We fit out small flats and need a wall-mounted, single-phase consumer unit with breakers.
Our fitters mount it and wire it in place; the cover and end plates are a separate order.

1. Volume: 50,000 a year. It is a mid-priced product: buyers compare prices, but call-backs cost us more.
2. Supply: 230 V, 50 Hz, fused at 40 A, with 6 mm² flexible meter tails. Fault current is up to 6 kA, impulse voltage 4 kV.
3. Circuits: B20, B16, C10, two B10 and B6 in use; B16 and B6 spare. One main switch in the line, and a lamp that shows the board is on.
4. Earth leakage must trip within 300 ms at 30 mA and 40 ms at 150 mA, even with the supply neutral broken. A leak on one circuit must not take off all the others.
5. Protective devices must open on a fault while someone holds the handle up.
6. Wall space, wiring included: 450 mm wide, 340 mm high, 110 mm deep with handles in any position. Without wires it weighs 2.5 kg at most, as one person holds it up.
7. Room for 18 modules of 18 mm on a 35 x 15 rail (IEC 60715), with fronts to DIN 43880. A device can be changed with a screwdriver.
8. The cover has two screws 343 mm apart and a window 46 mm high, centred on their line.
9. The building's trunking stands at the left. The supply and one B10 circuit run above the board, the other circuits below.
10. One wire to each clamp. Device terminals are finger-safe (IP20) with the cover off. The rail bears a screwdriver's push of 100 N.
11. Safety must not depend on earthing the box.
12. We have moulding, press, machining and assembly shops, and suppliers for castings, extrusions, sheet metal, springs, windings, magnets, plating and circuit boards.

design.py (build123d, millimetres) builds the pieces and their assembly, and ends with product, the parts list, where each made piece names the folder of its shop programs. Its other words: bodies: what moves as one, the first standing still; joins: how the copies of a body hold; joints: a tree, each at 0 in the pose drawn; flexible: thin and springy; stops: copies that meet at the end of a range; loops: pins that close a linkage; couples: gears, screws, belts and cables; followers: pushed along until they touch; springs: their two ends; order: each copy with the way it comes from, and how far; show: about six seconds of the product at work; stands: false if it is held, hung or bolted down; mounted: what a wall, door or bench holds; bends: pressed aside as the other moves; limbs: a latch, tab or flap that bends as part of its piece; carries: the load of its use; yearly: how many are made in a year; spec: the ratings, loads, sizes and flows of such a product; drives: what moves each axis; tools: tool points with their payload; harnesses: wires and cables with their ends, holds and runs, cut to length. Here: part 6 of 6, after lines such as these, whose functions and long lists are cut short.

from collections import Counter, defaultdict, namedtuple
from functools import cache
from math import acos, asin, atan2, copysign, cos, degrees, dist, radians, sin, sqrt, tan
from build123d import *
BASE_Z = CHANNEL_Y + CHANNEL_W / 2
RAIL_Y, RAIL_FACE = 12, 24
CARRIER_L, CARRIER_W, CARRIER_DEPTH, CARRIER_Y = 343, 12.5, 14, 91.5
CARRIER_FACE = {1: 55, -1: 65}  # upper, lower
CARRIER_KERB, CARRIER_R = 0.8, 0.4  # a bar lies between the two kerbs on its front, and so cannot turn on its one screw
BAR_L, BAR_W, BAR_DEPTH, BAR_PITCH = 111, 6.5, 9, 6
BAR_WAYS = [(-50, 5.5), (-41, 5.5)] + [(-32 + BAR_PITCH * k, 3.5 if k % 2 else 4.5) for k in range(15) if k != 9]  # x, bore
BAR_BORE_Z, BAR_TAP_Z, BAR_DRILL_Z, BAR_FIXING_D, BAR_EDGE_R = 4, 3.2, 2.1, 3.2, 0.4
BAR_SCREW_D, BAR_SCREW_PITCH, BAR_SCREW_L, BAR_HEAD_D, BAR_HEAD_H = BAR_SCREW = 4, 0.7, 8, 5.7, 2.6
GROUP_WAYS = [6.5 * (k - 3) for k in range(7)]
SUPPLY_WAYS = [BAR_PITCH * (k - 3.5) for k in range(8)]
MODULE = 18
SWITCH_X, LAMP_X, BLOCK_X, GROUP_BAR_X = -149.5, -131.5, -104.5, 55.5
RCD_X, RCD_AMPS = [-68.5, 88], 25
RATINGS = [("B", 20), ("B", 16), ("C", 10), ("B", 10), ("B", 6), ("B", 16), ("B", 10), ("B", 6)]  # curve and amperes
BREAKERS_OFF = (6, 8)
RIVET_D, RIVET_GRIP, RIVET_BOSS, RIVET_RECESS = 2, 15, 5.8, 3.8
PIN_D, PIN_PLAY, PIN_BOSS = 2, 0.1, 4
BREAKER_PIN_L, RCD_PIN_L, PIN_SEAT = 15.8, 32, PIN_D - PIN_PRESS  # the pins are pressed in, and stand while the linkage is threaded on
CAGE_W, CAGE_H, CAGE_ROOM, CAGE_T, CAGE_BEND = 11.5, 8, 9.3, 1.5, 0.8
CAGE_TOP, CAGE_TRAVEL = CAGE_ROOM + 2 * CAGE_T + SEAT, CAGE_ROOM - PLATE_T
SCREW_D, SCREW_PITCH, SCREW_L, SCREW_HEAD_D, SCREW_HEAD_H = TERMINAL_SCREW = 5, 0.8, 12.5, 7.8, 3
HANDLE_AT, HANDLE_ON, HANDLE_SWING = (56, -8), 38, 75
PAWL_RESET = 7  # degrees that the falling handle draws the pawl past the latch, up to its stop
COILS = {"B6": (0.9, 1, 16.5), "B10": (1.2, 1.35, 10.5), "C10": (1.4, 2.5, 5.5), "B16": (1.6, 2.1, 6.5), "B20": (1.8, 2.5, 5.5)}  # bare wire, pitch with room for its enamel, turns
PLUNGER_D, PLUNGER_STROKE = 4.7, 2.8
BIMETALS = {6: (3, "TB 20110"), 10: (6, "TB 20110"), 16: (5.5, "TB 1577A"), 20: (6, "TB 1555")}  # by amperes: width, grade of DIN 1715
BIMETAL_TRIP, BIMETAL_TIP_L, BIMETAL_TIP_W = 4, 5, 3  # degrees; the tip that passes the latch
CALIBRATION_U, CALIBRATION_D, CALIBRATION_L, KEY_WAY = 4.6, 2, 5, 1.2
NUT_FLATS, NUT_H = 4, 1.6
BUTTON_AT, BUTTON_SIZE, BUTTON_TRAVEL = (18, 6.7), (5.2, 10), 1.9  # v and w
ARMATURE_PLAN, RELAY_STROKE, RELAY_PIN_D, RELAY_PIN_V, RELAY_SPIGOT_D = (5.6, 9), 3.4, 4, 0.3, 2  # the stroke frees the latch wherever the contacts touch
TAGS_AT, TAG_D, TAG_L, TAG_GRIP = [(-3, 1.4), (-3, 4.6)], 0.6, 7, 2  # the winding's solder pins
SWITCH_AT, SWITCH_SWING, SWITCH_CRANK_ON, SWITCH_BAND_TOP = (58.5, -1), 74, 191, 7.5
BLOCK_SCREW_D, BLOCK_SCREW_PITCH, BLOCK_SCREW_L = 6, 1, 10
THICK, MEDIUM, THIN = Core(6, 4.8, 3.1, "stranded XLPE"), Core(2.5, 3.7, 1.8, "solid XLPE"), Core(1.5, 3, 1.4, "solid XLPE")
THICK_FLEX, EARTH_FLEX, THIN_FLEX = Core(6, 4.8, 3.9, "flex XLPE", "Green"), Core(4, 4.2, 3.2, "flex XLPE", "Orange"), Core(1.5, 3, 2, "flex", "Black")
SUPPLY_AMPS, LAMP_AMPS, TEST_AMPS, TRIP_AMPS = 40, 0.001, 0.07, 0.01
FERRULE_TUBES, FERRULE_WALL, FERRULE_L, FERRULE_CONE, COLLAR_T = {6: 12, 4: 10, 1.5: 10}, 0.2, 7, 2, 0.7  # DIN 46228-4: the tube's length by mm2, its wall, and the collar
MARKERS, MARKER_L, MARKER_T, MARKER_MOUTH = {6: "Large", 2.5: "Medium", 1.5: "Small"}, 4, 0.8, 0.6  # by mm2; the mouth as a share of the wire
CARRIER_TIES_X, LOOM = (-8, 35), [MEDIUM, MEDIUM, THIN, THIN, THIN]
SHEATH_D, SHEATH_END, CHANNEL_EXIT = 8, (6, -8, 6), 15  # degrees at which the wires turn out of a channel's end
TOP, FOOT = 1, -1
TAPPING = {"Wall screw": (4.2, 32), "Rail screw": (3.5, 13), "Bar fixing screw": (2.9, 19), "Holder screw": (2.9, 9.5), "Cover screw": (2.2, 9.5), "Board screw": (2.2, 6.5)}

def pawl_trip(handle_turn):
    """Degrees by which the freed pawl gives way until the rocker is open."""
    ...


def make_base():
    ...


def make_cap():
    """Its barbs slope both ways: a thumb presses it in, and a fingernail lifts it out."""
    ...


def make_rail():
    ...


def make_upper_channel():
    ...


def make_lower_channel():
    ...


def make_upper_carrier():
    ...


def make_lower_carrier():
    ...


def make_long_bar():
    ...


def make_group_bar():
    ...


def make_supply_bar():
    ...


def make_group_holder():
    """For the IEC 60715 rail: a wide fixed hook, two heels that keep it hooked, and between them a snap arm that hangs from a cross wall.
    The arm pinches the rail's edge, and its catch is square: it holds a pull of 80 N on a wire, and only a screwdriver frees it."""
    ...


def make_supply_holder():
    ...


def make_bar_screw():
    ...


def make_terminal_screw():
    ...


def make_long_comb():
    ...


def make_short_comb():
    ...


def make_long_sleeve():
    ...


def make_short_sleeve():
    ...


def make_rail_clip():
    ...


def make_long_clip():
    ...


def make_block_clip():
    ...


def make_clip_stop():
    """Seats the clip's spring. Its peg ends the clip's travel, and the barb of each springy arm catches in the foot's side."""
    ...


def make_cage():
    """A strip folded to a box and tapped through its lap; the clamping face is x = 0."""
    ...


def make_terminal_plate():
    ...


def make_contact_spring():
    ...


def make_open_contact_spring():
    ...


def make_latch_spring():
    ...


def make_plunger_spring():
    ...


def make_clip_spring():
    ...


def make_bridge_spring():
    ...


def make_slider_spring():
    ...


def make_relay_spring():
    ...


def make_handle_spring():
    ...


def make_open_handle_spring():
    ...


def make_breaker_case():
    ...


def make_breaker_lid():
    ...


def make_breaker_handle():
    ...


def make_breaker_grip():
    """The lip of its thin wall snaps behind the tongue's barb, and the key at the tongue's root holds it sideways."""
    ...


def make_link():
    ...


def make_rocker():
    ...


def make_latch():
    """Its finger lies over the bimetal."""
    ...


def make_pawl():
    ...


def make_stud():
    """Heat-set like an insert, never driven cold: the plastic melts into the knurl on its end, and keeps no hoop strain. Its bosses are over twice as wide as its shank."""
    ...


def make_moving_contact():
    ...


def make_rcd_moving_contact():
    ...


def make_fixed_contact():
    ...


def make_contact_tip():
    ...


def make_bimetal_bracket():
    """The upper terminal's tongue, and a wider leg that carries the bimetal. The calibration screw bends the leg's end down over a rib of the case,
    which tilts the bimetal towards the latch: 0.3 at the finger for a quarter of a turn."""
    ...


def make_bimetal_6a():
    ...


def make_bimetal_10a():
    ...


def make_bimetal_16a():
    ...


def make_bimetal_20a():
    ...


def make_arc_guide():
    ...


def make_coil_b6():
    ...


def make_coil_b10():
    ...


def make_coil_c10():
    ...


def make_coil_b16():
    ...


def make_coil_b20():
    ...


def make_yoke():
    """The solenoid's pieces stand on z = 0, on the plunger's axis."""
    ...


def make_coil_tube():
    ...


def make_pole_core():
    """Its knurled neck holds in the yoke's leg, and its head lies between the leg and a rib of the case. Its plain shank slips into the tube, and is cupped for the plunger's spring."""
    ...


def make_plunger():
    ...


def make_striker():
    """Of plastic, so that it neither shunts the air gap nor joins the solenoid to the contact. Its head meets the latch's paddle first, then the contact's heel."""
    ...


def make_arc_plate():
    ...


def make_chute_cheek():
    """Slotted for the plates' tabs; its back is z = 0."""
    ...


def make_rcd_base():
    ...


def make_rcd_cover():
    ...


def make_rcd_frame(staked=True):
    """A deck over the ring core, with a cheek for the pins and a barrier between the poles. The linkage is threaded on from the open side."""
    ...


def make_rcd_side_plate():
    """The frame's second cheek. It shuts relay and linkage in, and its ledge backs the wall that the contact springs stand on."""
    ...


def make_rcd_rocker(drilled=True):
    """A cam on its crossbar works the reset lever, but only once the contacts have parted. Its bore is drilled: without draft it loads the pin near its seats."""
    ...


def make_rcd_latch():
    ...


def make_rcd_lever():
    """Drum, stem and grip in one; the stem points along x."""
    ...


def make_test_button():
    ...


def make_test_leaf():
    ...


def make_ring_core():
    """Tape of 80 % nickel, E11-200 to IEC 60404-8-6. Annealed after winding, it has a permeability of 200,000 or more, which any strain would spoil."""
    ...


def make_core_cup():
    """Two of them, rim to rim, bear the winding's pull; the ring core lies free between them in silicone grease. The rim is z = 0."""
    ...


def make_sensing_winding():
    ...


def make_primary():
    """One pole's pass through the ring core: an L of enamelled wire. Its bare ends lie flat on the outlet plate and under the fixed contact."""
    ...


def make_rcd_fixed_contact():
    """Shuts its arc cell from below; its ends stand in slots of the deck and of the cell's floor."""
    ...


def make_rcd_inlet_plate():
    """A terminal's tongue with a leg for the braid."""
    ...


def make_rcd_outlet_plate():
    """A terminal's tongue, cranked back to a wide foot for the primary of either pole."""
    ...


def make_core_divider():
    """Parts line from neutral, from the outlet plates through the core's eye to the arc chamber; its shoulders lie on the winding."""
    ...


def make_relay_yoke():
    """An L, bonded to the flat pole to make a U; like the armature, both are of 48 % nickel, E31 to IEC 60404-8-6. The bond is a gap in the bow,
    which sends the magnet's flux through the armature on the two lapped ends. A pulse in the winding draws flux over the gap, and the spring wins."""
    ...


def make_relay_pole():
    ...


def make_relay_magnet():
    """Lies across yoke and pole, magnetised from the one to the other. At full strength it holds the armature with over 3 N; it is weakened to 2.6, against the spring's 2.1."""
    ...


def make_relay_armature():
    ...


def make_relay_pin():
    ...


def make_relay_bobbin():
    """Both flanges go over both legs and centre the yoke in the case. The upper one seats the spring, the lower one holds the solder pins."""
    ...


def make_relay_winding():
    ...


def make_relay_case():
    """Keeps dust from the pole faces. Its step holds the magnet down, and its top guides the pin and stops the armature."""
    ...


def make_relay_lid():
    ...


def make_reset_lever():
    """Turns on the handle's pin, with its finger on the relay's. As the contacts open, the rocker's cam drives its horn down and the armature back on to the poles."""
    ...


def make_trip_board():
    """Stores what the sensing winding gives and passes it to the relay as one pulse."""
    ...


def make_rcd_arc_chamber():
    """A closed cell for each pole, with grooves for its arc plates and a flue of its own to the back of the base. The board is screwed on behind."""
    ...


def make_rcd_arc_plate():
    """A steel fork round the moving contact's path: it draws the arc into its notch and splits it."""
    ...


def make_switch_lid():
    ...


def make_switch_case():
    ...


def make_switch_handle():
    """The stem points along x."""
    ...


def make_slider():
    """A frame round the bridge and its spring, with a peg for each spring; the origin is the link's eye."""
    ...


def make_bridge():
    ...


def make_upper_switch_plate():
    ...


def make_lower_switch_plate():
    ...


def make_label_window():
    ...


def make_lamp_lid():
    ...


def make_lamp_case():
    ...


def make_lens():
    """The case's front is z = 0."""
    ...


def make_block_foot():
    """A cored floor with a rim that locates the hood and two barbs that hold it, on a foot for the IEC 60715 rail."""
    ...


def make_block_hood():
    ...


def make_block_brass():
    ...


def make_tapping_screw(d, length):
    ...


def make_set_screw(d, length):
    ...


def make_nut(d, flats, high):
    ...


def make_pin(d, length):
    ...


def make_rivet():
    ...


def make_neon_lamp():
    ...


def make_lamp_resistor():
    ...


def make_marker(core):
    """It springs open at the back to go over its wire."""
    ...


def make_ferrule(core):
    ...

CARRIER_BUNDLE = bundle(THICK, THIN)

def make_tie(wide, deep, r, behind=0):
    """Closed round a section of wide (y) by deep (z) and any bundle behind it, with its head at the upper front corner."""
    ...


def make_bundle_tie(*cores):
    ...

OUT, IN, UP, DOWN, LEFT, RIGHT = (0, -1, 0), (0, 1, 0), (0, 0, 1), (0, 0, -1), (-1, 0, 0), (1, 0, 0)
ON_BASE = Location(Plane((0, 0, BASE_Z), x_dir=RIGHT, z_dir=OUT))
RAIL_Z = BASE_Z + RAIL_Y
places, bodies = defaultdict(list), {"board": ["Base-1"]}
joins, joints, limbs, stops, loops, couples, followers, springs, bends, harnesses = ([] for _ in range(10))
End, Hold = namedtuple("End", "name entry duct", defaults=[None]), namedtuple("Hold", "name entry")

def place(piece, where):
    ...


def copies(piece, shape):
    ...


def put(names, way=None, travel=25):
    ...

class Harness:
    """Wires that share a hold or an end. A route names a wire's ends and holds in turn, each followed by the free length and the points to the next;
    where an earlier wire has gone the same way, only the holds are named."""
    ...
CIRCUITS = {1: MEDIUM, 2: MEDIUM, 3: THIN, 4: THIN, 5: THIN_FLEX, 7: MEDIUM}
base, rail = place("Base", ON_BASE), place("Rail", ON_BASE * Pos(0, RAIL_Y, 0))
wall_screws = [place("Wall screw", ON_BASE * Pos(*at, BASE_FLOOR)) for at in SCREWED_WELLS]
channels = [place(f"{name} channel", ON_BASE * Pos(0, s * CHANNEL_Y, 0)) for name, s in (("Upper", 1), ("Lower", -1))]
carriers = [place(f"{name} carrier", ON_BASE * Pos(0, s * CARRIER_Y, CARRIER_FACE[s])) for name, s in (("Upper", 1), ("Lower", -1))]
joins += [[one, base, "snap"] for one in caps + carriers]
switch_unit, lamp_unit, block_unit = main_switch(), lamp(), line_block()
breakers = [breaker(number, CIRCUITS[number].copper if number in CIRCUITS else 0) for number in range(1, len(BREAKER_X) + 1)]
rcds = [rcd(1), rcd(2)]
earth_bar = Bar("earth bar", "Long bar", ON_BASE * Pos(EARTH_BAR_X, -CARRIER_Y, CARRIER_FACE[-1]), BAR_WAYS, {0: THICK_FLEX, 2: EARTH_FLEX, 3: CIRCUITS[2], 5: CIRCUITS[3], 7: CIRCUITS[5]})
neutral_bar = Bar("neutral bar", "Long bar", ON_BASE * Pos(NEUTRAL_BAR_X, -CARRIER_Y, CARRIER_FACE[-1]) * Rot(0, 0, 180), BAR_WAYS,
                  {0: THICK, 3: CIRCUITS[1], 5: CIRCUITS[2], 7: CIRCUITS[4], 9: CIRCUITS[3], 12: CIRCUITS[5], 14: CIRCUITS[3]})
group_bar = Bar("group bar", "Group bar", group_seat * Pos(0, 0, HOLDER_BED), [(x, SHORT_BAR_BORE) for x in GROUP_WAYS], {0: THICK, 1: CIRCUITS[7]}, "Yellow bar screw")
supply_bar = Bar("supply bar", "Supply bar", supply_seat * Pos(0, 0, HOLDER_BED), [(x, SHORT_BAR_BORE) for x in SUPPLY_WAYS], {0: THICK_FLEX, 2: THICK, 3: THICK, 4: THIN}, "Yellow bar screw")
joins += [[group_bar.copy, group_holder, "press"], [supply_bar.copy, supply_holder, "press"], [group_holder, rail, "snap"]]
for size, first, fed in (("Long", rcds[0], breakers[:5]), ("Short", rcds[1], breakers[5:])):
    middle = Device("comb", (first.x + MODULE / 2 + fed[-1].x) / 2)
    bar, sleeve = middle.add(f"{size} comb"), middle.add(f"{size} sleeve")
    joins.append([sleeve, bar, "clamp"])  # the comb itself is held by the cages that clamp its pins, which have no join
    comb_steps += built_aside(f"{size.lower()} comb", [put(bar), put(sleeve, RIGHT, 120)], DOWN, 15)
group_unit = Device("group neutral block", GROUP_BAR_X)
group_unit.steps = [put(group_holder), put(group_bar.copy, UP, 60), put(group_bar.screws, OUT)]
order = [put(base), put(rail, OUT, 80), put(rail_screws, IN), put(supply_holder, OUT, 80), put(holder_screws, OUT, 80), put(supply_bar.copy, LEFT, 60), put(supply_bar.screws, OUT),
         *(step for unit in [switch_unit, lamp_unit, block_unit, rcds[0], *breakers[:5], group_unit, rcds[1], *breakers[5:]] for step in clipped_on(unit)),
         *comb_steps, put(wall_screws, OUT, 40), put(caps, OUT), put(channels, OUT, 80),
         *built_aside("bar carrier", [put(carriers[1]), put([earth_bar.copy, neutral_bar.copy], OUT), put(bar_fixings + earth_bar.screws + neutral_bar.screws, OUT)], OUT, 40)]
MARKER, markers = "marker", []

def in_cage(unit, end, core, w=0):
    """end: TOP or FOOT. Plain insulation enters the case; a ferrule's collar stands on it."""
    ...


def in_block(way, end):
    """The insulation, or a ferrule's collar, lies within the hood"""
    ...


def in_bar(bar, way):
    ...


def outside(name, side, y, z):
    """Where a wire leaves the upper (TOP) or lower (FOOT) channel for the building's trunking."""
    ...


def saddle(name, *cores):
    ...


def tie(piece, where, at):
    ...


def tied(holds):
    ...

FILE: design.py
class BoardHarness(Harness):
    """Single cores between the units, laid at this step of the order."""

    def __init__(self, name):
        super().__init__(name, order[-1]["put"][-1])

    def core(self, net, core, colour, amps, *route):
        """A MARKER is clipped on midway between the points beside it."""
        for before, item, after in zip(route, route[1:], route[2:]):
            if item is MARKER:
                way = Vector(after) - Vector(before)
                markers.append(place(f"{MARKERS[core.mm2]} marker", Location(Plane(Vector(before) + way / 2, x_dir=Vector(IN).cross(way), z_dir=way))))
        return self.wire(net, f"{core.mm2} mm2 {core.kind} {colour}", amps, *(item for item in route if item is not MARKER))

    def line(self, number, *route):
        return self.core(f"L-C{number}", CIRCUITS[number], "brown", RATINGS[number - 1][1], in_cage(breakers[number - 1], TOP, CIRCUITS[number]), *route)

    def neutral(self, number, way, *route, bar=neutral_bar):
        return self.core("N-G1" if bar is neutral_bar else "N-G2", bar.wires[way], "blue", RATINGS[number - 1][1], in_bar(bar, way), *route)

    def earth(self, way, *route):
        return self.core("PE", earth_bar.wires[way], "green-yellow", 0, in_bar(earth_bar, way), *route)


carrier_ties = [tie("Carrier tie", ON_BASE * Pos(x, -CARRIER_Y, CARRIER_FACE[-1] + (CARRIER_KERB - CARRIER_DEPTH) / 2),
                    (x, CARRIER_DEPTH + CARRIER_BUNDLE / 2 - CARRIER_FACE[-1], BASE_Z - CARRIER_Y)) for x in CARRIER_TIES_X]
joins += [[hold.entry["by"], carriers[1], "tie"] for hold in carrier_ties]
loom_ties = [tie(piece, Location(Plane(at, x_dir=RIGHT, z_dir=facing)), at) for piece, facing, at in
             (("Bundle tie", IN, (-7, -7, 30)), ("Bundle tie", IN, (-51, -7, 28)), ("Wide bundle tie", OUT, (-98, -7.5, 22)))]

# ---- First the wires that lie on the floor: those behind the rail are threaded through with their ends still bare
BoardHarness("Circuit 1 line").line(
    1, 241, (-41, -45, 210), MARKER, (-41, -44, 227), (-42, -35, 239), (-42, -26, 240), (-41, -9, 225), (-42, -5, 215), (-44, -5, 161), (-53, -5, 117),
    (-51, -5, 77), saddle("circuit 1", CIRCUITS[1]), 155, (-56, -8, 39), (-62, -8, 35), (-90, -8, 35), (-177, -8, 33), outside("house", FOOT, -8, 29))
BoardHarness("Circuit 2 line").line(
    2, 238, (-22, -45, 210), MARKER, (-22, -41, 228), (-25, -32, 238), (-28, -24, 238), (-29, -15, 232), (-29, -10, 225), (-26, -5, 200), (-22, -5, 150),
    (-17, -8, 114), (-9, -7, 84), saddle("circuit 2", CIRCUITS[2]), 194, (-16, -8, 41), (-59, -4, 35), (-94, -4, 35), outside("house", FOOT, -4, 28))
BoardHarness("Circuit 4 neutral").neutral(
    4, 7, 250, (97, -67, 75), (102, -57, 85), (105, -51, 86), (119, -33, 71), (128, -32, 67), (149, -41, 61), (171, -46, 77), (177, -40, 90), (178, -36, 119),
    (181, -34, 142), (177, -9, 196), saddle("side", CIRCUITS[4]), 115, (166, -10, 216), (148, -9, 219), (129, -13, 229), (94, -11, 241),
    saddle("circuit 4", CIRCUITS[4]), 276, (46, -7, 262), (-38, -3, 278), (-107, -3, 280), (-142, -9, 281), (-179, -9, 291), outside("house", TOP, -8, 301))

behind_carrier = BoardHarness("Carrier neutrals")
behind_carrier.core(  # its way from the supply bar to the carrier
    "N", THIN, "blue", LAMP_AMPS, in_bar(supply_bar, 4), 269, (145, -15, 213), (116, -5, 169), (112, -5, 157), (109, -5, 128), (113, -5, 78), (111, -10, 72),
    (92, -29, 61), (81, -35, 61), (44, -47, 62), carrier_ties[1], 41, carrier_ties[0], 126, (-38, -48, 63), (-54, -45, 60), (-60, -43, 58),
    saddle("lower lamp", THIN), 282, (-148, -28, 57), (-162, -49, 71), (-174, -52, 76), (-178, -51, 80), (-180, -49, 85), (-181, -40, 111), (-179, -30, 137),
    (-178, -27, 190), (-180, -22, 219), (-173, -22, 231), (-162, -20, 237), saddle("upper lamp", THIN), 76, (-131, -8, 255), (-129, -9, 250), (-131, -8, 241),
    (-132, -11, 236), (-130, -27, 227), MARKER, (-127, -39, 218), in_cage(lamp_unit, TOP, THIN))
behind_carrier.core(
    "N-G1", THICK, "blue", RCD_AMPS, in_cage(rcds[0], FOOT, THICK, MODULE / 2), 131, (-77, -45, 121), (-77, -35, 80), (-75, -34, 69), (-71, -34, 63),
    (-64, -35, 59), *carrier_ties, 148, (87, -44, 63), (127, -41, 72), (138, -42, 81), (142, -48, 87), (144, -57, 88), (144, -65, 83), in_bar(neutral_bar, 0))

# ---- The supply, tied down where it comes in
BoardHarness("Supply neutral").core(
    "N", THICK_FLEX, "blue", SUPPLY_AMPS, in_bar(supply_bar, 0), 145, (113, -24, 222), (109, -14, 209), (76, -6, 193), (62, -7, 196), (49, -11, 209),
    saddle("neutral", THICK_FLEX), 232, (4, -10, 273), (-14, -9, 283), (-34, -10, 288), (-59, -12, 286), (-107, -11, 280), (-148, -13, 277), (-162, -10, 279),
    outside("meter", TOP, -11, 286))
supply, supply_saddles = BoardHarness("Supply line and earth"), [saddle(name, THICK_FLEX, THICK_FLEX) for name in ("switch", "entry")]
supply.core(
    "L", THICK_FLEX, "black", SUPPLY_AMPS, in_cage(switch_unit, TOP, THICK_FLEX), 71, (-147, -44, 227), MARKER, (-141, -39, 232), (-136, -26, 247),
    (-128, -15, 251), supply_saddles[0], 63, supply_saddles[1], 247, (-31, -10, 247), (-14, -9, 249), (-7, -9, 261), (-12, -9, 276), (-34, -5, 285),
    (-90, -5, 289), (-154, -4, 283), (-172, -6, 285), outside("meter", TOP, -8, 292))
supply.earth(
    0, 246, (-134, -68, 78), MARKER, (-135, -67, 86), (-140, -65, 92), (-162, -47, 101), (-173, -33, 112), (-179, -25, 131), (-180, -24, 179), (-167, -18, 216),
    (-159, -17, 226), (-148, -16, 236), (-124, -11, 245), *supply_saddles, 270, (-14, -14, 255), (-7, -14, 262), (-4, -15, 280), (-12, -12, 299),
    (-19, -11, 304), (-55, -10, 304), (-113, -14, 287), (-154, -15, 282), (-182, -14, 287), outside("main earth", TOP, -14, 294))

# ---- The links between the units
BoardHarness("RCD 1 neutral").core(
    "N", THICK, "blue", RCD_AMPS, in_bar(supply_bar, 2), 303, (129, -23, 229), (142, -21, 218), (142, -19, 206), (135, -16, 199), (110, -14, 195),
    (70, -17, 202), (40, -15, 198), (4, -13, 198), (-35, -17, 214), (-54, -31, 235), (-67, -35, 234), (-79, -41, 224), (-80, -44, 215),
    in_cage(rcds[0], TOP, THICK, MODULE / 2))
BoardHarness("RCD 2 neutral").core(
    "N", THICK, "blue", RCD_AMPS, in_bar(supply_bar, 3), 108, (131, -29, 227), (122, -32, 218), (103, -23, 215), (88, -24, 231), (76, -33, 230), (74, -42, 218),
    in_cage(rcds[1], TOP, THICK, MODULE / 2))
BoardHarness("Switched line").core(
    "L-SW", THICK_FLEX, "black", SUPPLY_AMPS, in_cage(switch_unit, FOOT, THICK_FLEX), 146, (-147, -41, 85), (-141, -40, 76), (-131, -40, 72), (-119, -41, 75),
    (-109, -42, 83), (-100, -43, 99), MARKER, (-98, -42, 135), in_block(-1, FOOT))
BoardHarness("Lamp line").core(
    "L-SW", THIN, "brown", LAMP_AMPS, in_cage(lamp_unit, FOOT, THIN), 98, (-132, -46, 120), (-131, -45, 103), (-125, -44, 96), (-117, -44, 95), (-111, -44, 101),
    MARKER, (-114, -42, 134), in_block(1, FOOT))
BoardHarness("RCD 1 line").core(
    "L-SW", THICK, "brown", RCD_AMPS, in_block(-1, TOP), 114, (-96, -42, 188), MARKER, (-95, -43, 213), (-88, -43, 227), (-79, -42, 233), (-65, -44, 238),
    (-55, -46, 232), (-53, -47, 221), in_cage(rcds[0], TOP, THICK, -MODULE / 2))
BoardHarness("RCD 2 line").core(
    "L-SW", THICK, "grey", RCD_AMPS, in_block(1, TOP), 336, (-112, -44, 189), MARKER, (-117, -43, 221), (-121, -36, 243), (-110, -29, 258), (-95, -28, 263),
    (-30, -31, 261), (-15, -31, 257), (55, -27, 258), (88, -32, 252), (96, -34, 242), (96, -44, 213), in_cage(rcds[1], TOP, THICK, -MODULE / 2))

# ---- The other circuits. Circuit 5 is a sheathed cable, stripped in the channel
sheathed, shared_saddle = BoardHarness("Circuit 5 and line 7"), saddle("circuits 5 and 7", CIRCUITS[5], CIRCUITS[7])
sheath = End("sheath", {"by": "strip", "at": SHEATH_END, "along": RIGHT})
sheathed.line(
    7, 231, (134, -45, 213), MARKER, (131, -45, 223), (124, -42, 227), (116, -39, 224), (112, -35, 214), MARKER, (111, -27, 210), (109, -12, 204),
    (109, -7, 198), (105, -5, 154), (106, -8, 142), (112, -9, 84), (103, -10, 63), shared_saddle, 314, (88, -9, 40), (62, -6, 12), (53, -6, 7), (45, -6, 5),
    (12, -4, 10), (-2, -6, 13), (-50, -11, 11), (-85, -14, 14), (-129, -14, 24), (-147, -14, 24), (-185, -14, 21), outside("house 7", FOOT, -14, 22))
sheathed.line(
    5, 222, (26, -42, 223), (19, -26, 219), (17, -18, 213), (20, -7, 198), (22, -5, 193), (47, -6, 152), (60, -9, 123), (87, -7, 81), (93, -8, 60),
    shared_saddle, 114, (87, -12, 31), (78, -13, 19), (62, -11, 7), (47, -11, 3), (14, -10, 3), sheath)
sheathed.neutral(
    5, 12, 137, (60, -65, 84), (58, -57, 88), (55, -50, 87), (52, -44, 83), (48, -33, 63), (38, -16, 39), (35, -12, 30), sheath)
sheathed.earth(
    7, 238, (-76, -64, 90), (-68, -59, 93), (-57, -53, 90), (-44, -46, 79), (-16, -38, 62), (-3, -36, 62), (11, -33, 75), (16, -32, 76), (26, -30, 73),
    (41, -24, 57), (44, -18, 48), (38, -11, 29), (30, -8, 21), (17, -8, 7), sheath)
sheathed.cable(
    f"3x{CIRCUITS[5].mm2} white flexible cable H05VV-F", SHEATH_D, sheath, 205, (-35, -6, 6), (-86, -6, 8), (-140, -7, 16), (-164, -8, 15),
    outside("house 5", FOOT, -10, 8),
    cores=[["L-C5", "1", "1", "brown", RATINGS[4][1]], ["N-G1", "2", "2", "blue", RATINGS[4][1]], ["PE", "3", "3", "green-yellow", 0]])

loom, house = BoardHarness("Outgoing loom"), outside("house", FOOT, -7, 20)
loom.line(
    3, 278, (-5, -46, 208), MARKER, (-5, -42, 230), (-1, -34, 238), (0, -29, 239), (-1, -20, 236), (-7, -7, 219), (-5, -5, 158), (-4, -5, 149), (-1, -6, 121),
    (7, -6, 97), (8, -6, 83), (16, -5, 48), (14, -5, 42), loom_ties[0], 42, loom_ties[1], 45, loom_ties[2], 99, (-126, -7, 26), (-177, -7, 24), house)
loom.neutral(
    2, 5, 183, (111, -66, 80), (112, -54, 88), (108, -45, 87), (98, -33, 63), (86, -25, 51), (62, -12, 44), (35, -8, 43), (13, -9, 29), *loom_ties, house)
loom.neutral(
    3, 9, 167, (89, -69, 77), (91, -67, 83), (86, -57, 93), (82, -50, 92), (72, -30, 64), (38, -12, 47), (10, -10, 29), *loom_ties, house)
loom.neutral(
    7, 1, 194, (42, -39, 147), (46, -25, 122), (49, -23, 115), (68, -18, 79), (69, -15, 62), (66, -13, 56), (34, -3, 41), (23, -5, 33), (6, -7, 28), *loom_ties,
    house, bar=group_bar)
loom.earth(  # circuit 3
    5, 216, (-96, -68, 74), (-84, -59, 89), (-78, -52, 92), (-73, -46, 90), (-53, -26, 62), (-48, -24, 59), (-16, -19, 57), (13, -18, 66), (22, -16, 61),
    (25, -14, 54), (19, -9, 37), (13, -8, 32), *loom_ties, house)
loom.earth(  # circuits 1, 4 and 7
    2, 223, (-107, -64, 94), (-90, -57, 100), (-74, -50, 100), (-50, -41, 91), (-38, -39, 82), (-27, -34, 69), (-28, -18, 47), (-31, -15, 42), (-36, -15, 35),
    (-50, -15, 29), (-88, -9, 21), loom_ties[2], house)

BoardHarness("Group 2 neutral").core(
    "N-G2", THICK, "blue", RCD_AMPS, in_cage(rcds[1], FOOT, THICK, MODULE / 2), 157, (82, -44, 102), (79, -39, 83), (69, -32, 74), (53, -29, 76), (40, -30, 88),
    (38, -31, 103), (43, -36, 124), in_bar(group_bar, 0))
BoardHarness("Circuit 1 neutral").neutral(
    1, 3, 415, (126, -70, 79), (132, -60, 92), (133, -49, 93), (134, -33, 76), (128, -28, 67), (121, -27, 60), (97, -24, 55), (49, -13, 49), (9, -14, 27),
    (-14, -14, 19), (-45, -15, 14), (-74, -15, 17), (-125, -15, 29), (-157, -15, 27), (-174, -15, 27), outside("house", FOOT, -15, 28))
BoardHarness("Circuit 2 earth").earth(
    3, 277, (-103, -61, 90), (-96, -50, 94), (-95, -43, 92), (-99, -34, 82), (-96, -28, 66), (-92, -26, 60), (-57, -17, 48), (-54, -15, 38), (-60, -14, 30),
    (-128, -11, 32), (-156, -12, 31), (-171, -12, 29), outside("house", FOOT, -12, 31))
BoardHarness("Circuit 3 branch neutral").neutral(  # the circuit forks in the house, and each branch has its own way back
    3, 14, 309, (46, -65, 80), (46, -58, 84), (47, -51, 83), (48, -38, 64), (41, -31, 57), (22, -19, 48), (12, -17, 40), (-3, -13, 38), (-33, -12, 32),
    (-40, -11, 33), (-55, -11, 34), (-77, -12, 36), outside("house", FOOT, -10, 35))
BoardHarness("Circuit 4 line").line(
    4, 312, (14, -46, 208), (13, -29, 247), (17, -15, 270), (16, -11, 283), (10, -8, 293), (-1, -7, 301), (-18, -5, 304), (-67, -5, 304), (-96, -9, 304),
    (-162, -10, 297), (-179, -11, 299), outside("house", TOP, -11, 305))

order += [tied(carrier_ties), tied(loom_ties), put(markers, OUT, 10), put(carriers[0], OUT, 40)]  # the upper carrier comes last, as it covers the supply bar's screws and the saddles


if __name__ == "__main__":
    assembly = Compound(children=[
        *copies("Base", make_base()),  # Base
        *copies("Cap", make_cap()),  # Cap
        *copies("Rail", make_rail()),  # Rail
        *copies("Upper channel", make_upper_channel()),  # Upper channel
        *copies("Lower channel", make_lower_channel()),  # Lower channel
        *copies("Upper carrier", make_upper_carrier()),  # Upper carrier
        *copies("Lower carrier", make_lower_carrier()),  # Lower carrier
        *copies("Long bar", make_long_bar()),  # Long bar
        *copies("Group bar", make_group_bar()),  # Group bar
        *copies("Supply bar", make_supply_bar()),  # Supply bar
        *copies("Group holder", make_group_holder()),  # Group holder
        *copies("Supply holder", make_supply_holder()),  # Supply holder
        *copies("Bar screw", make_bar_screw()),  # Bar screw
        *copies("Yellow bar screw", make_bar_screw()),  # Yellow bar screw
        *copies("Terminal screw", make_terminal_screw()),  # Terminal screw
        *copies("RCD terminal screw", make_terminal_screw()),  # RCD terminal screw
        *copies("Long comb", make_long_comb()),  # Long comb
        *copies("Short comb", make_short_comb()),  # Short comb

        *copies("Long sleeve", make_long_sleeve()),  # Long sleeve
        *copies("Short sleeve", make_short_sleeve()),  # Short sleeve
        *copies("Rail clip", make_rail_clip()),  # Rail clip
        *copies("Long clip", make_long_clip()),  # Long clip
        *copies("Block clip", make_block_clip()),  # Block clip
        *copies("Clip stop", make_clip_stop()),  # Clip stop
        *copies("Cage", make_cage()),  # Cage
        *copies("Terminal plate", make_terminal_plate()),  # Terminal plate
        *copies("Contact spring", make_contact_spring()),  # Contact spring
        *copies("Open contact spring", make_open_contact_spring()),  # Open contact spring
        *copies("Latch spring", make_latch_spring()),  # Latch spring
        *copies("Plunger spring", make_plunger_spring()),  # Plunger spring
        *copies("Clip spring", make_clip_spring()),  # Clip spring
        *copies("Bridge spring", make_bridge_spring()),  # Bridge spring
        *copies("Slider spring", make_slider_spring()),  # Slider spring
        *copies("Handle spring", make_handle_spring()),  # Handle spring
        *copies("Open handle spring", make_open_handle_spring()),  # Open handle spring
        *copies("Breaker case", make_breaker_case()),  # Breaker case
        *copies("Breaker lid", make_breaker_lid()),  # Breaker lid
        *copies("Breaker handle", make_breaker_handle()),  # Breaker handle
        *copies("Breaker grip", make_breaker_grip()),  # Breaker grip
        *copies("Link", make_link()),  # Link
        *copies("Rocker", make_rocker()),  # Rocker
        *copies("Latch", make_latch()),  # Latch
        *copies("Pawl", make_pawl()),  # Pawl
        *copies("Stud", make_stud()),  # Stud
        *copies("Moving contact", make_moving_contact()),  # Moving contact
        *copies("Fixed contact", make_fixed_contact()),  # Fixed contact
        *copies("Contact tip", make_contact_tip()),  # Contact tip
        *copies("Bimetal bracket", make_bimetal_bracket()),  # Bimetal bracket
        *copies("Bimetal 6A", make_bimetal_6a()),  # Bimetal 6A
        *copies("Bimetal 10A", make_bimetal_10a()),  # Bimetal 10A
        *copies("Bimetal 16A", make_bimetal_16a()),  # Bimetal 16A
        *copies("Bimetal 20A", make_bimetal_20a()),  # Bimetal 20A
        *copies("Arc guide", make_arc_guide()),  # Arc guide
        *copies("Coil B6", make_coil_b6()),  # Coil B6
        *copies("Coil B10", make_coil_b10()),  # Coil B10
        *copies("Coil C10", make_coil_c10()),  # Coil C10
        *copies("Coil B16", make_coil_b16()),  # Coil B16
        *copies("Coil B20", make_coil_b20()),  # Coil B20
        *copies("Yoke", make_yoke()),  # Yoke
        *copies("Coil tube", make_coil_tube()),  # Coil tube
        *copies("Pole core", make_pole_core()),  # Pole core
        *copies("Plunger", make_plunger()),  # Plunger
        *copies("Striker", make_striker()),  # Striker
        *copies("Arc plate", make_arc_plate()),  # Arc plate
        *copies("Chute cheek", make_chute_cheek()),  # Chute cheek
        *copies("RCD base", make_rcd_base()),  # RCD base
        *copies("RCD cover", make_rcd_cover()),  # RCD cover
        *copies("RCD frame", make_rcd_frame()),  # RCD frame
        *copies("RCD rocker", make_rcd_rocker()),  # RCD rocker
        *copies("RCD latch", make_rcd_latch()),  # RCD latch
        *copies("RCD lever", make_rcd_lever()),  # RCD lever
        *copies("Test button", make_test_button()),  # Test button
        *copies("Test leaf", make_test_leaf()),  # Test leaf
        *copies("Ring core", make_ring_core()),  # Ring core
        *copies("Core cup", make_core_cup()),  # Core cup
        *copies("Sensing winding", make_sensing_winding()),  # Sensing winding
        *copies("Primary", make_primary()),  # Primary
        *copies("Core divider", make_core_divider()),  # Core divider
        *copies("Relay yoke", make_relay_yoke()),  # Relay yoke
        *copies("Relay pole", make_relay_pole()),  # Relay pole
        *copies("Relay magnet", make_relay_magnet()),  # Relay magnet
        *copies("Relay armature", make_relay_armature()),  # Relay armature
        *copies("Relay pin", make_relay_pin()),  # Relay pin
        *copies("Relay bobbin", make_relay_bobbin()),  # Relay bobbin
        *copies("Relay winding", make_relay_winding()),  # Relay winding
        *copies("Relay spring", make_relay_spring()),  # Relay spring
        *copies("Relay case", make_relay_case()),  # Relay case
        *copies("Relay lid", make_relay_lid()),  # Relay lid
        *copies("Reset lever", make_reset_lever()),  # Reset lever
        *copies("RCD side plate", make_rcd_side_plate()),  # RCD side plate
        *copies("RCD moving contact", make_rcd_moving_contact()),  # RCD moving contact
        *copies("RCD fixed contact", make_rcd_fixed_contact()),  # RCD fixed contact
        *copies("RCD inlet plate", make_rcd_inlet_plate()),  # RCD inlet plate
        *copies("RCD outlet plate", make_rcd_outlet_plate()),  # RCD outlet plate
        *copies("Trip board", make_trip_board()),  # Trip board
        *copies("RCD arc chamber", make_rcd_arc_chamber()),  # RCD arc chamber
        *copies("RCD arc plate", make_rcd_arc_plate()),  # RCD arc plate
        *copies("Switch lid", make_switch_lid()),  # Switch lid
        *copies("Switch case", make_switch_case()),  # Switch case
        *copies("Switch handle", make_switch_handle()),  # Switch handle
        *copies("Slider", make_slider()),  # Slider
        *copies("Bridge", make_bridge()),  # Bridge
        *copies("Upper switch plate", make_upper_switch_plate()),  # Upper switch plate
        *copies("Lower switch plate", make_lower_switch_plate()),  # Lower switch plate
        *copies("Label window", make_label_window()),  # Label window
        *copies("Lamp lid", make_lamp_lid()),  # Lamp lid
        *copies("Lamp case", make_lamp_case()),  # Lamp case
        *copies("Lens", make_lens()),  # Lens
        *copies("Block foot", make_block_foot()),  # Block foot
        *copies("Block hood", make_block_hood()),  # Block hood
        *copies("Block brass", make_block_brass()),  # Block brass
        *copies("Rail screw", make_tapping_screw(*TAPPING["Rail screw"])),  # Rail screw
        *copies("Wall screw", make_tapping_screw(*TAPPING["Wall screw"])),  # Wall screw
        *copies("Board screw", make_tapping_screw(*TAPPING["Board screw"])),  # Board screw
        *copies("Cover screw", make_tapping_screw(*TAPPING["Cover screw"])),  # Cover screw
        *copies("Bar fixing screw", make_tapping_screw(*TAPPING["Bar fixing screw"])),  # Bar fixing screw
        *copies("Holder screw", make_tapping_screw(*TAPPING["Holder screw"])),  # Holder screw
        *copies("Block screw", make_set_screw(BLOCK_SCREW_D, BLOCK_SCREW_L)),  # Block screw
        *copies("Calibration screw", make_set_screw(CALIBRATION_D, CALIBRATION_L)),  # Calibration screw
        *copies("Calibration nut", make_nut(CALIBRATION_D, NUT_FLATS, NUT_H)),  # Calibration nut
        *copies("Pivot pin", make_pin(PIN_D, BREAKER_PIN_L)),  # Pivot pin
        *copies("RCD pin", make_pin(PIN_D, RCD_PIN_L)),  # RCD pin
        *copies("Solder pin", make_pin(TAG_D, TAG_L)),  # Solder pin
        *copies("Rivet", make_rivet()),  # Rivet
        *copies("Neon lamp", make_neon_lamp()),  # Neon lamp
        *copies("Lamp resistor", make_lamp_resistor()),  # Lamp resistor
        *copies("Large marker", make_marker(THICK)),  # Large marker
        *copies("Medium marker", make_marker(MEDIUM)),  # Medium marker
        *copies("Small marker", make_marker(THIN)),  # Small marker
        *copies("Green ferrule", make_ferrule(THICK_FLEX)),  # Green ferrule
        *copies("Orange ferrule", make_ferrule(EARTH_FLEX)),  # Orange ferrule
        *copies("Black ferrule", make_ferrule(THIN_FLEX)),  # Black ferrule
        *copies("Carrier tie", make_tie(CARRIER_W, CARRIER_DEPTH + CARRIER_KERB, 0, CARRIER_BUNDLE)),  # Carrier tie
        *copies("Bundle tie", make_bundle_tie(*LOOM)),  # Bundle tie
        *copies("Wide bundle tie", make_bundle_tie(*LOOM, EARTH_FLEX)),  # Wide bundle tie
    ])


def made(material, finish, *names, folder=None, **more):
    return {name: {"folder": folder or name.lower().replace(" ", "_"), "material": material, "finish": finish, **more} for name in names}


def shank(d, pitch, length, *_):
    return [{"male": True, "d": d, "pitch": pitch, "from": [0, 0, -1.5 * pitch], "to": [0, 0, -length]}]


def bar_threads(ways):
    return [{"male": False, "d": BAR_SCREW_D, "pitch": BAR_SCREW_PITCH, "from": [x, 0, BAR_DEPTH], "to": [x, 0, BAR_TAP_Z]} for x in ways]


def moved(units, **parts):
    return {unit.body(part.replace("_", " ")): value for unit in units for part, value in parts.items()}


def worked(units, seconds, handle, pawl, more=()):
    linkages = {name: value for unit in units for name, value in moved([unit], handle=handle - unit.handle_turn, pawl=pawl - unit.pawl_turn).items()}
    return {"move": {**linkages, **dict(more)}, "seconds": seconds}


def tripped(struck=(), overloaded=(), leaking=()):
    """A plunger, a bimetal or a relay turns the latch away, the contacts open and shut the relay again, and the handle falls and resets the pawl."""
    units, half = [*struck, *overloaded, *leaking], -HANDLE_SWING / 2
    releases = moved(struck, plunger=PLUNGER_STROKE) | moved(overloaded, bimetal=BIMETAL_TRIP) | moved(leaking, armature=RELAY_STROKE)
    return [worked(units, 0.4 if overloaded else 0.1, 0, 0, releases), worked(units, 0.1, 0, pawl_trip(0), moved(leaking, armature=0)),
            worked(units, 0.15, half, pawl_trip(half)), worked(units, 0.15, -HANDLE_SWING, PAWL_RESET),
            worked(units, 0.1, -HANDLE_SWING, PAWL_RESET, moved(struck, plunger=0) | moved(overloaded, bimetal=0))]


live_breakers, spare_breakers = ([breakers[number - 1] for number in numbers] for numbers in (CIRCUITS, BREAKERS_OFF))
WHITE, GREY, ORANGE, HOUSING = "#ecedef plastic", "#d3d6da plastic", "#e8621c plastic", "PBT-GF30 V0"

product = {
    "name": "Consumer unit, 18 modules",
    "yearly": 50000,
    "pieces": {
        **made("ABS V0", WHITE, "Base"),
        **made("PC-ABS V0", WHITE, "Rail"),
        **made("PP V0", "#b9bec6 plastic", "Cap"),
        **made("PVC", "#e8e6e4 plastic", "Upper channel", "Lower channel"),
        **made("PVC", "#e8e6e4 plastic", "Long sleeve", "Short sleeve", flexible=True),
        **made("PA6-GF30 V0", "#525a6c plastic", "Upper carrier", "Lower carrier"),  # the bare bars lie on it: it stays hard at 125 C
        **made("brass C360", "brass", "Long bar", threads=bar_threads(x for x, _ in BAR_WAYS)),
        **made("brass C360", "brass", "Group bar", threads=bar_threads(GROUP_WAYS)),
        **made("brass C360", "brass", "Supply bar", threads=bar_threads(SUPPLY_WAYS)),
        **made("brass C360", "nickel", "Block brass"),
        **made("PA6 V0", "#2f86c8 plastic", "Group holder", "Supply holder"),
        **made("bolt steel 23MnB4", "zinc steel", "Bar screw", threads=shank(*BAR_SCREW)),
        **made("bolt steel 23MnB4", "brass", "Yellow bar screw", folder="bar_screw", threads=shank(*BAR_SCREW)),  # yellow-passivated zinc
        **made("bolt steel 23MnB4", "zinc steel", "Terminal screw", threads=shank(*TERMINAL_SCREW)),
        **made("bolt steel 23MnB4", "brass", "RCD terminal screw", folder="terminal_screw", threads=shank(*TERMINAL_SCREW)),  # yellow-passivated zinc
        **made("steel DC01", "zinc steel", "Cage", threads=[{"male": False, "d": SCREW_D, "pitch": SCREW_PITCH, "from": [CAGE_TOP, 0, 0], "to": [CAGE_ROOM, 0, 0]}]),
        **made("copper ETP", "copper", "Long comb", "Short comb", "Terminal plate", "Fixed contact", "Bimetal bracket", *(f"Coil {rating}" for rating in COILS)),
        **made("copper ETP", "copper", "Primary", "RCD fixed contact", "RCD inlet plate", "RCD outlet plate"),
        **made("copper ETP", "silver", "Moving contact", "RCD moving contact", "Bridge", "Upper switch plate", "Lower switch plate"),
        **made("silver contact AgSnO2", "silver", "Contact tip"),  # the tin oxide keeps it from welding in a short circuit
        **made(HOUSING, GREY, "Breaker case", "Breaker lid", "Breaker handle", "RCD base", "RCD cover", "Switch case", "Switch lid", "Lamp case", "Lamp lid"),
        **made(HOUSING, "black plastic", "Rocker", "RCD rocker", "Latch", "RCD latch", "Slider", "Coil tube", "Striker"),
        **made(HOUSING, "black plastic", "RCD frame", set=True),
        **made(HOUSING, "black plastic", "RCD side plate", "Relay case", "Relay lid", "Relay pin"),
        **made(HOUSING, "black plastic", "Reset lever", flexible=True),
        **made("PA6 V0", "#b5493a plastic", "Chute cheek", "RCD arc chamber"),  # polyamide gasses in the arc and cools it
        **made("PA6 V0", ORANGE, "Breaker grip", "RCD lever"),
        **made("PA6 V0", "#b81f2a plastic", "Switch handle"),
        **made("PA6 V0", WHITE, "Test button", "Relay bobbin", "Core cup"),
        **made("PA6 V0", "#c2c7d0 plastic", "Block foot", "Block hood"),
        **made("acetal (POM)", WHITE, "Rail clip", "Long clip", "Block clip", "Clip stop"),
        **made("PC V0", "#e0200f translucent plastic", "Lens"),
        **made("PC V0", "#8b949d plastic", "Label window"),
        **made("steel DC01", "zinc steel", "Yoke", "Arc plate", "RCD arc plate"),
        **made("steel DC01", "blackened steel", "Pawl"),  # phosphated and greased, on a stud of brass
        **made("brass C260", "brass", "Stud"),
        **made("steel DC01", "copper", "Arc guide"),
        **made("bimetal strip steel", "steel", *(f"Bimetal {amps}A" for amps in BIMETALS)),
        **made("cold-heading steel C10C", "zinc steel", "Pole core", "Plunger"),
        **made("spring steel", "steel", "Link", "Contact spring", "Latch spring", "Plunger spring", "Clip spring", "Bridge spring", "Slider spring", "Handle spring"),
        **made("spring steel", "steel", "Open contact spring", "Open handle spring"),  # the same two springs as they lie in a breaker that is off
        **made("stainless spring steel 301", "stainless steel", "Test leaf", flexible=True),
        **made("stainless spring steel 301", "stainless steel", "Relay spring"),
        **made("magnet SmCo", "steel", "Relay magnet"),
        **made("nickel-iron strip", "steel", "Ring core", "Relay yoke", "Relay pole", "Relay armature"),
        **made("vulcanised fibre", "#b5493a plastic", "Core divider"),
        **made("copper winding", "copper", "Sensing winding", "Relay winding"),
        **made("FR4", "green plastic", "Trip board"),
        "Pivot pin": {"bought": f"needle roller DIN 5402-3, {PIN_D} x {BREAKER_PIN_L}, hardened and ground", "material": "bearing steel 100Cr6", "finish": "steel", "grams": 0.39},  # length h13: never over size
        "RCD pin": {"bought": f"dowel pin ISO 8734, {PIN_D} m6 x {RCD_PIN_L}, hardened and ground", "material": "bearing steel 100Cr6", "finish": "steel", "grams": 0.79},
        "Solder pin": {"bought": f"solder pin {TAG_D} x {TAG_L}, tinned brass", "material": "brass", "finish": "tin", "grams": 0.02},
        "Rivet": {"bought": f"RIVET {RIVET_D}x{RIVET_GRIP}", "finish": "zinc steel"},
        "Calibration screw": {"bought": f"ISO4026 M{CALIBRATION_D}x{CALIBRATION_L}"},
        "Calibration nut": {"bought": f"ISO4032 M{CALIBRATION_D}"},
        "Block screw": {"bought": f"ISO4026 M{BLOCK_SCREW_D}x{BLOCK_SCREW_L}", "finish": "zinc steel"},
        **{name: {"bought": f"TAPPING {d}x{length}"} for name, (d, length) in TAPPING.items()},
        "Neon lamp": {"bought": "neon glow lamp 6 x 16, 230 V 0.3 W with its resistor", "material": "glass", "finish": "clear", "grams": 0.5},  # that resistor is the next piece
        "Lamp resistor": {"bought": "resistor 150k 0.5 W, axial", "material": "ceramic", "finish": "#c9b48a paint", "grams": 0.2},
        **{name: {"bought": "cable tie 2.5 x 100, nylon, 80 N", "material": "pa66", "finish": "natural white nylon", "grams": 0.3, "flexible": True} for name in ("Carrier tie", "Bundle tie", "Wide bundle tie")},
        **{f"{size} marker": {"bought": f"clip-on wire marker, soft PVC, for {mm2} mm2", "material": "PVC", "finish": "#e6c014 plastic", "grams": 0.06} for mm2, size in MARKERS.items()},
        **{f"{core.ferrule} ferrule": {"bought": f"insulated wire ferrule DIN 46228-4, {core.mm2} mm2 x {FERRULE_TUBES[core.mm2]}, tinned, with PP collar", "material": "copper ETP", "finish": f"{shade} plastic", "grams": 0.3}
           for core, shade in ((THICK_FLEX, "#1f9a4a"), (EARTH_FLEX, "#ee8420"), (THIN_FLEX, "#18181c"))},
    },
    "bodies": bodies,
    "joins": joins,
    "joints": joints,
    "limbs": limbs,
    "stops": stops,
    "loops": loops,
    "couples": couples,
    "followers": followers,
    "springs": springs,
    "bends": bends,
    "harnesses": harnesses,
    "order": order,
    "show": [
        {"light": True, "seconds": 0.2},
        worked(spare_breakers, 0.5, 0, 0, moved(rcds, test_button=BUTTON_TRAVEL)),
        *tripped(leaking=rcds),
        {"move": moved(rcds, test_button=0), "seconds": 0.3},
        *tripped(live_breakers[1::2] + spare_breakers, overloaded=live_breakers[::2]),
        {"move": moved([switch_unit], handle=-SWITCH_SWING), "seconds": 0.6},
        {"light": False, "seconds": 0.3},
        {"move": moved([switch_unit], handle=0), "seconds": 0.6},
        {"light": True, "seconds": 0.3},
        worked(rcds, 0.7, 0, 0),
        worked(live_breakers, 0.7, 0, 0),
    ],
    "drives": [],  # every handle is worked by hand
    "carries": [{"on": [rail], "newtons": 100, "way": IN}],  # a screwdriver's push on a terminal
    "stands": False,
    "mounted": [*wall_screws, *channels],  # the channels are fixed to the wall by themselves
    "spec": {
        "volts": 230, "amps": SUPPLY_AMPS, "hz": 50, "ka": 6, "bil_kv": 4, "watts_lost": 25, "cooling": "AN",
        "ip": 20,  # of the devices; the bars are bare until the cover, which is off, is on again
        "grams": 2250,
        "loads": [{"joint": f"{unit.name} handle", "newtons": 30} for unit in (switch_unit, rcds[0], breakers[0])],
        "mates": [["Rail-1", "DIN rail", [GROUP_BAR_X - 11, -RAIL_FACE, RAIL_Z], OUT], ["Breaker case-1", "DIN foot"], ["RCD base-1", "DIN foot"], ["Switch case-1", "DIN foot"], ["Lamp case-1", "DIN foot"], ["Block foot-1", "DIN foot"],
                  ["Long comb-1", "comb"], ["Short comb-1", "comb"], ["Breaker case-1", "comb terminal"], ["RCD base-1", "comb terminal"]],
        "swap": {"pull": OUT, "grip": "Breaker case-1", "release": "breaker 1 clip", "live": False, "tools": True},
    },
}
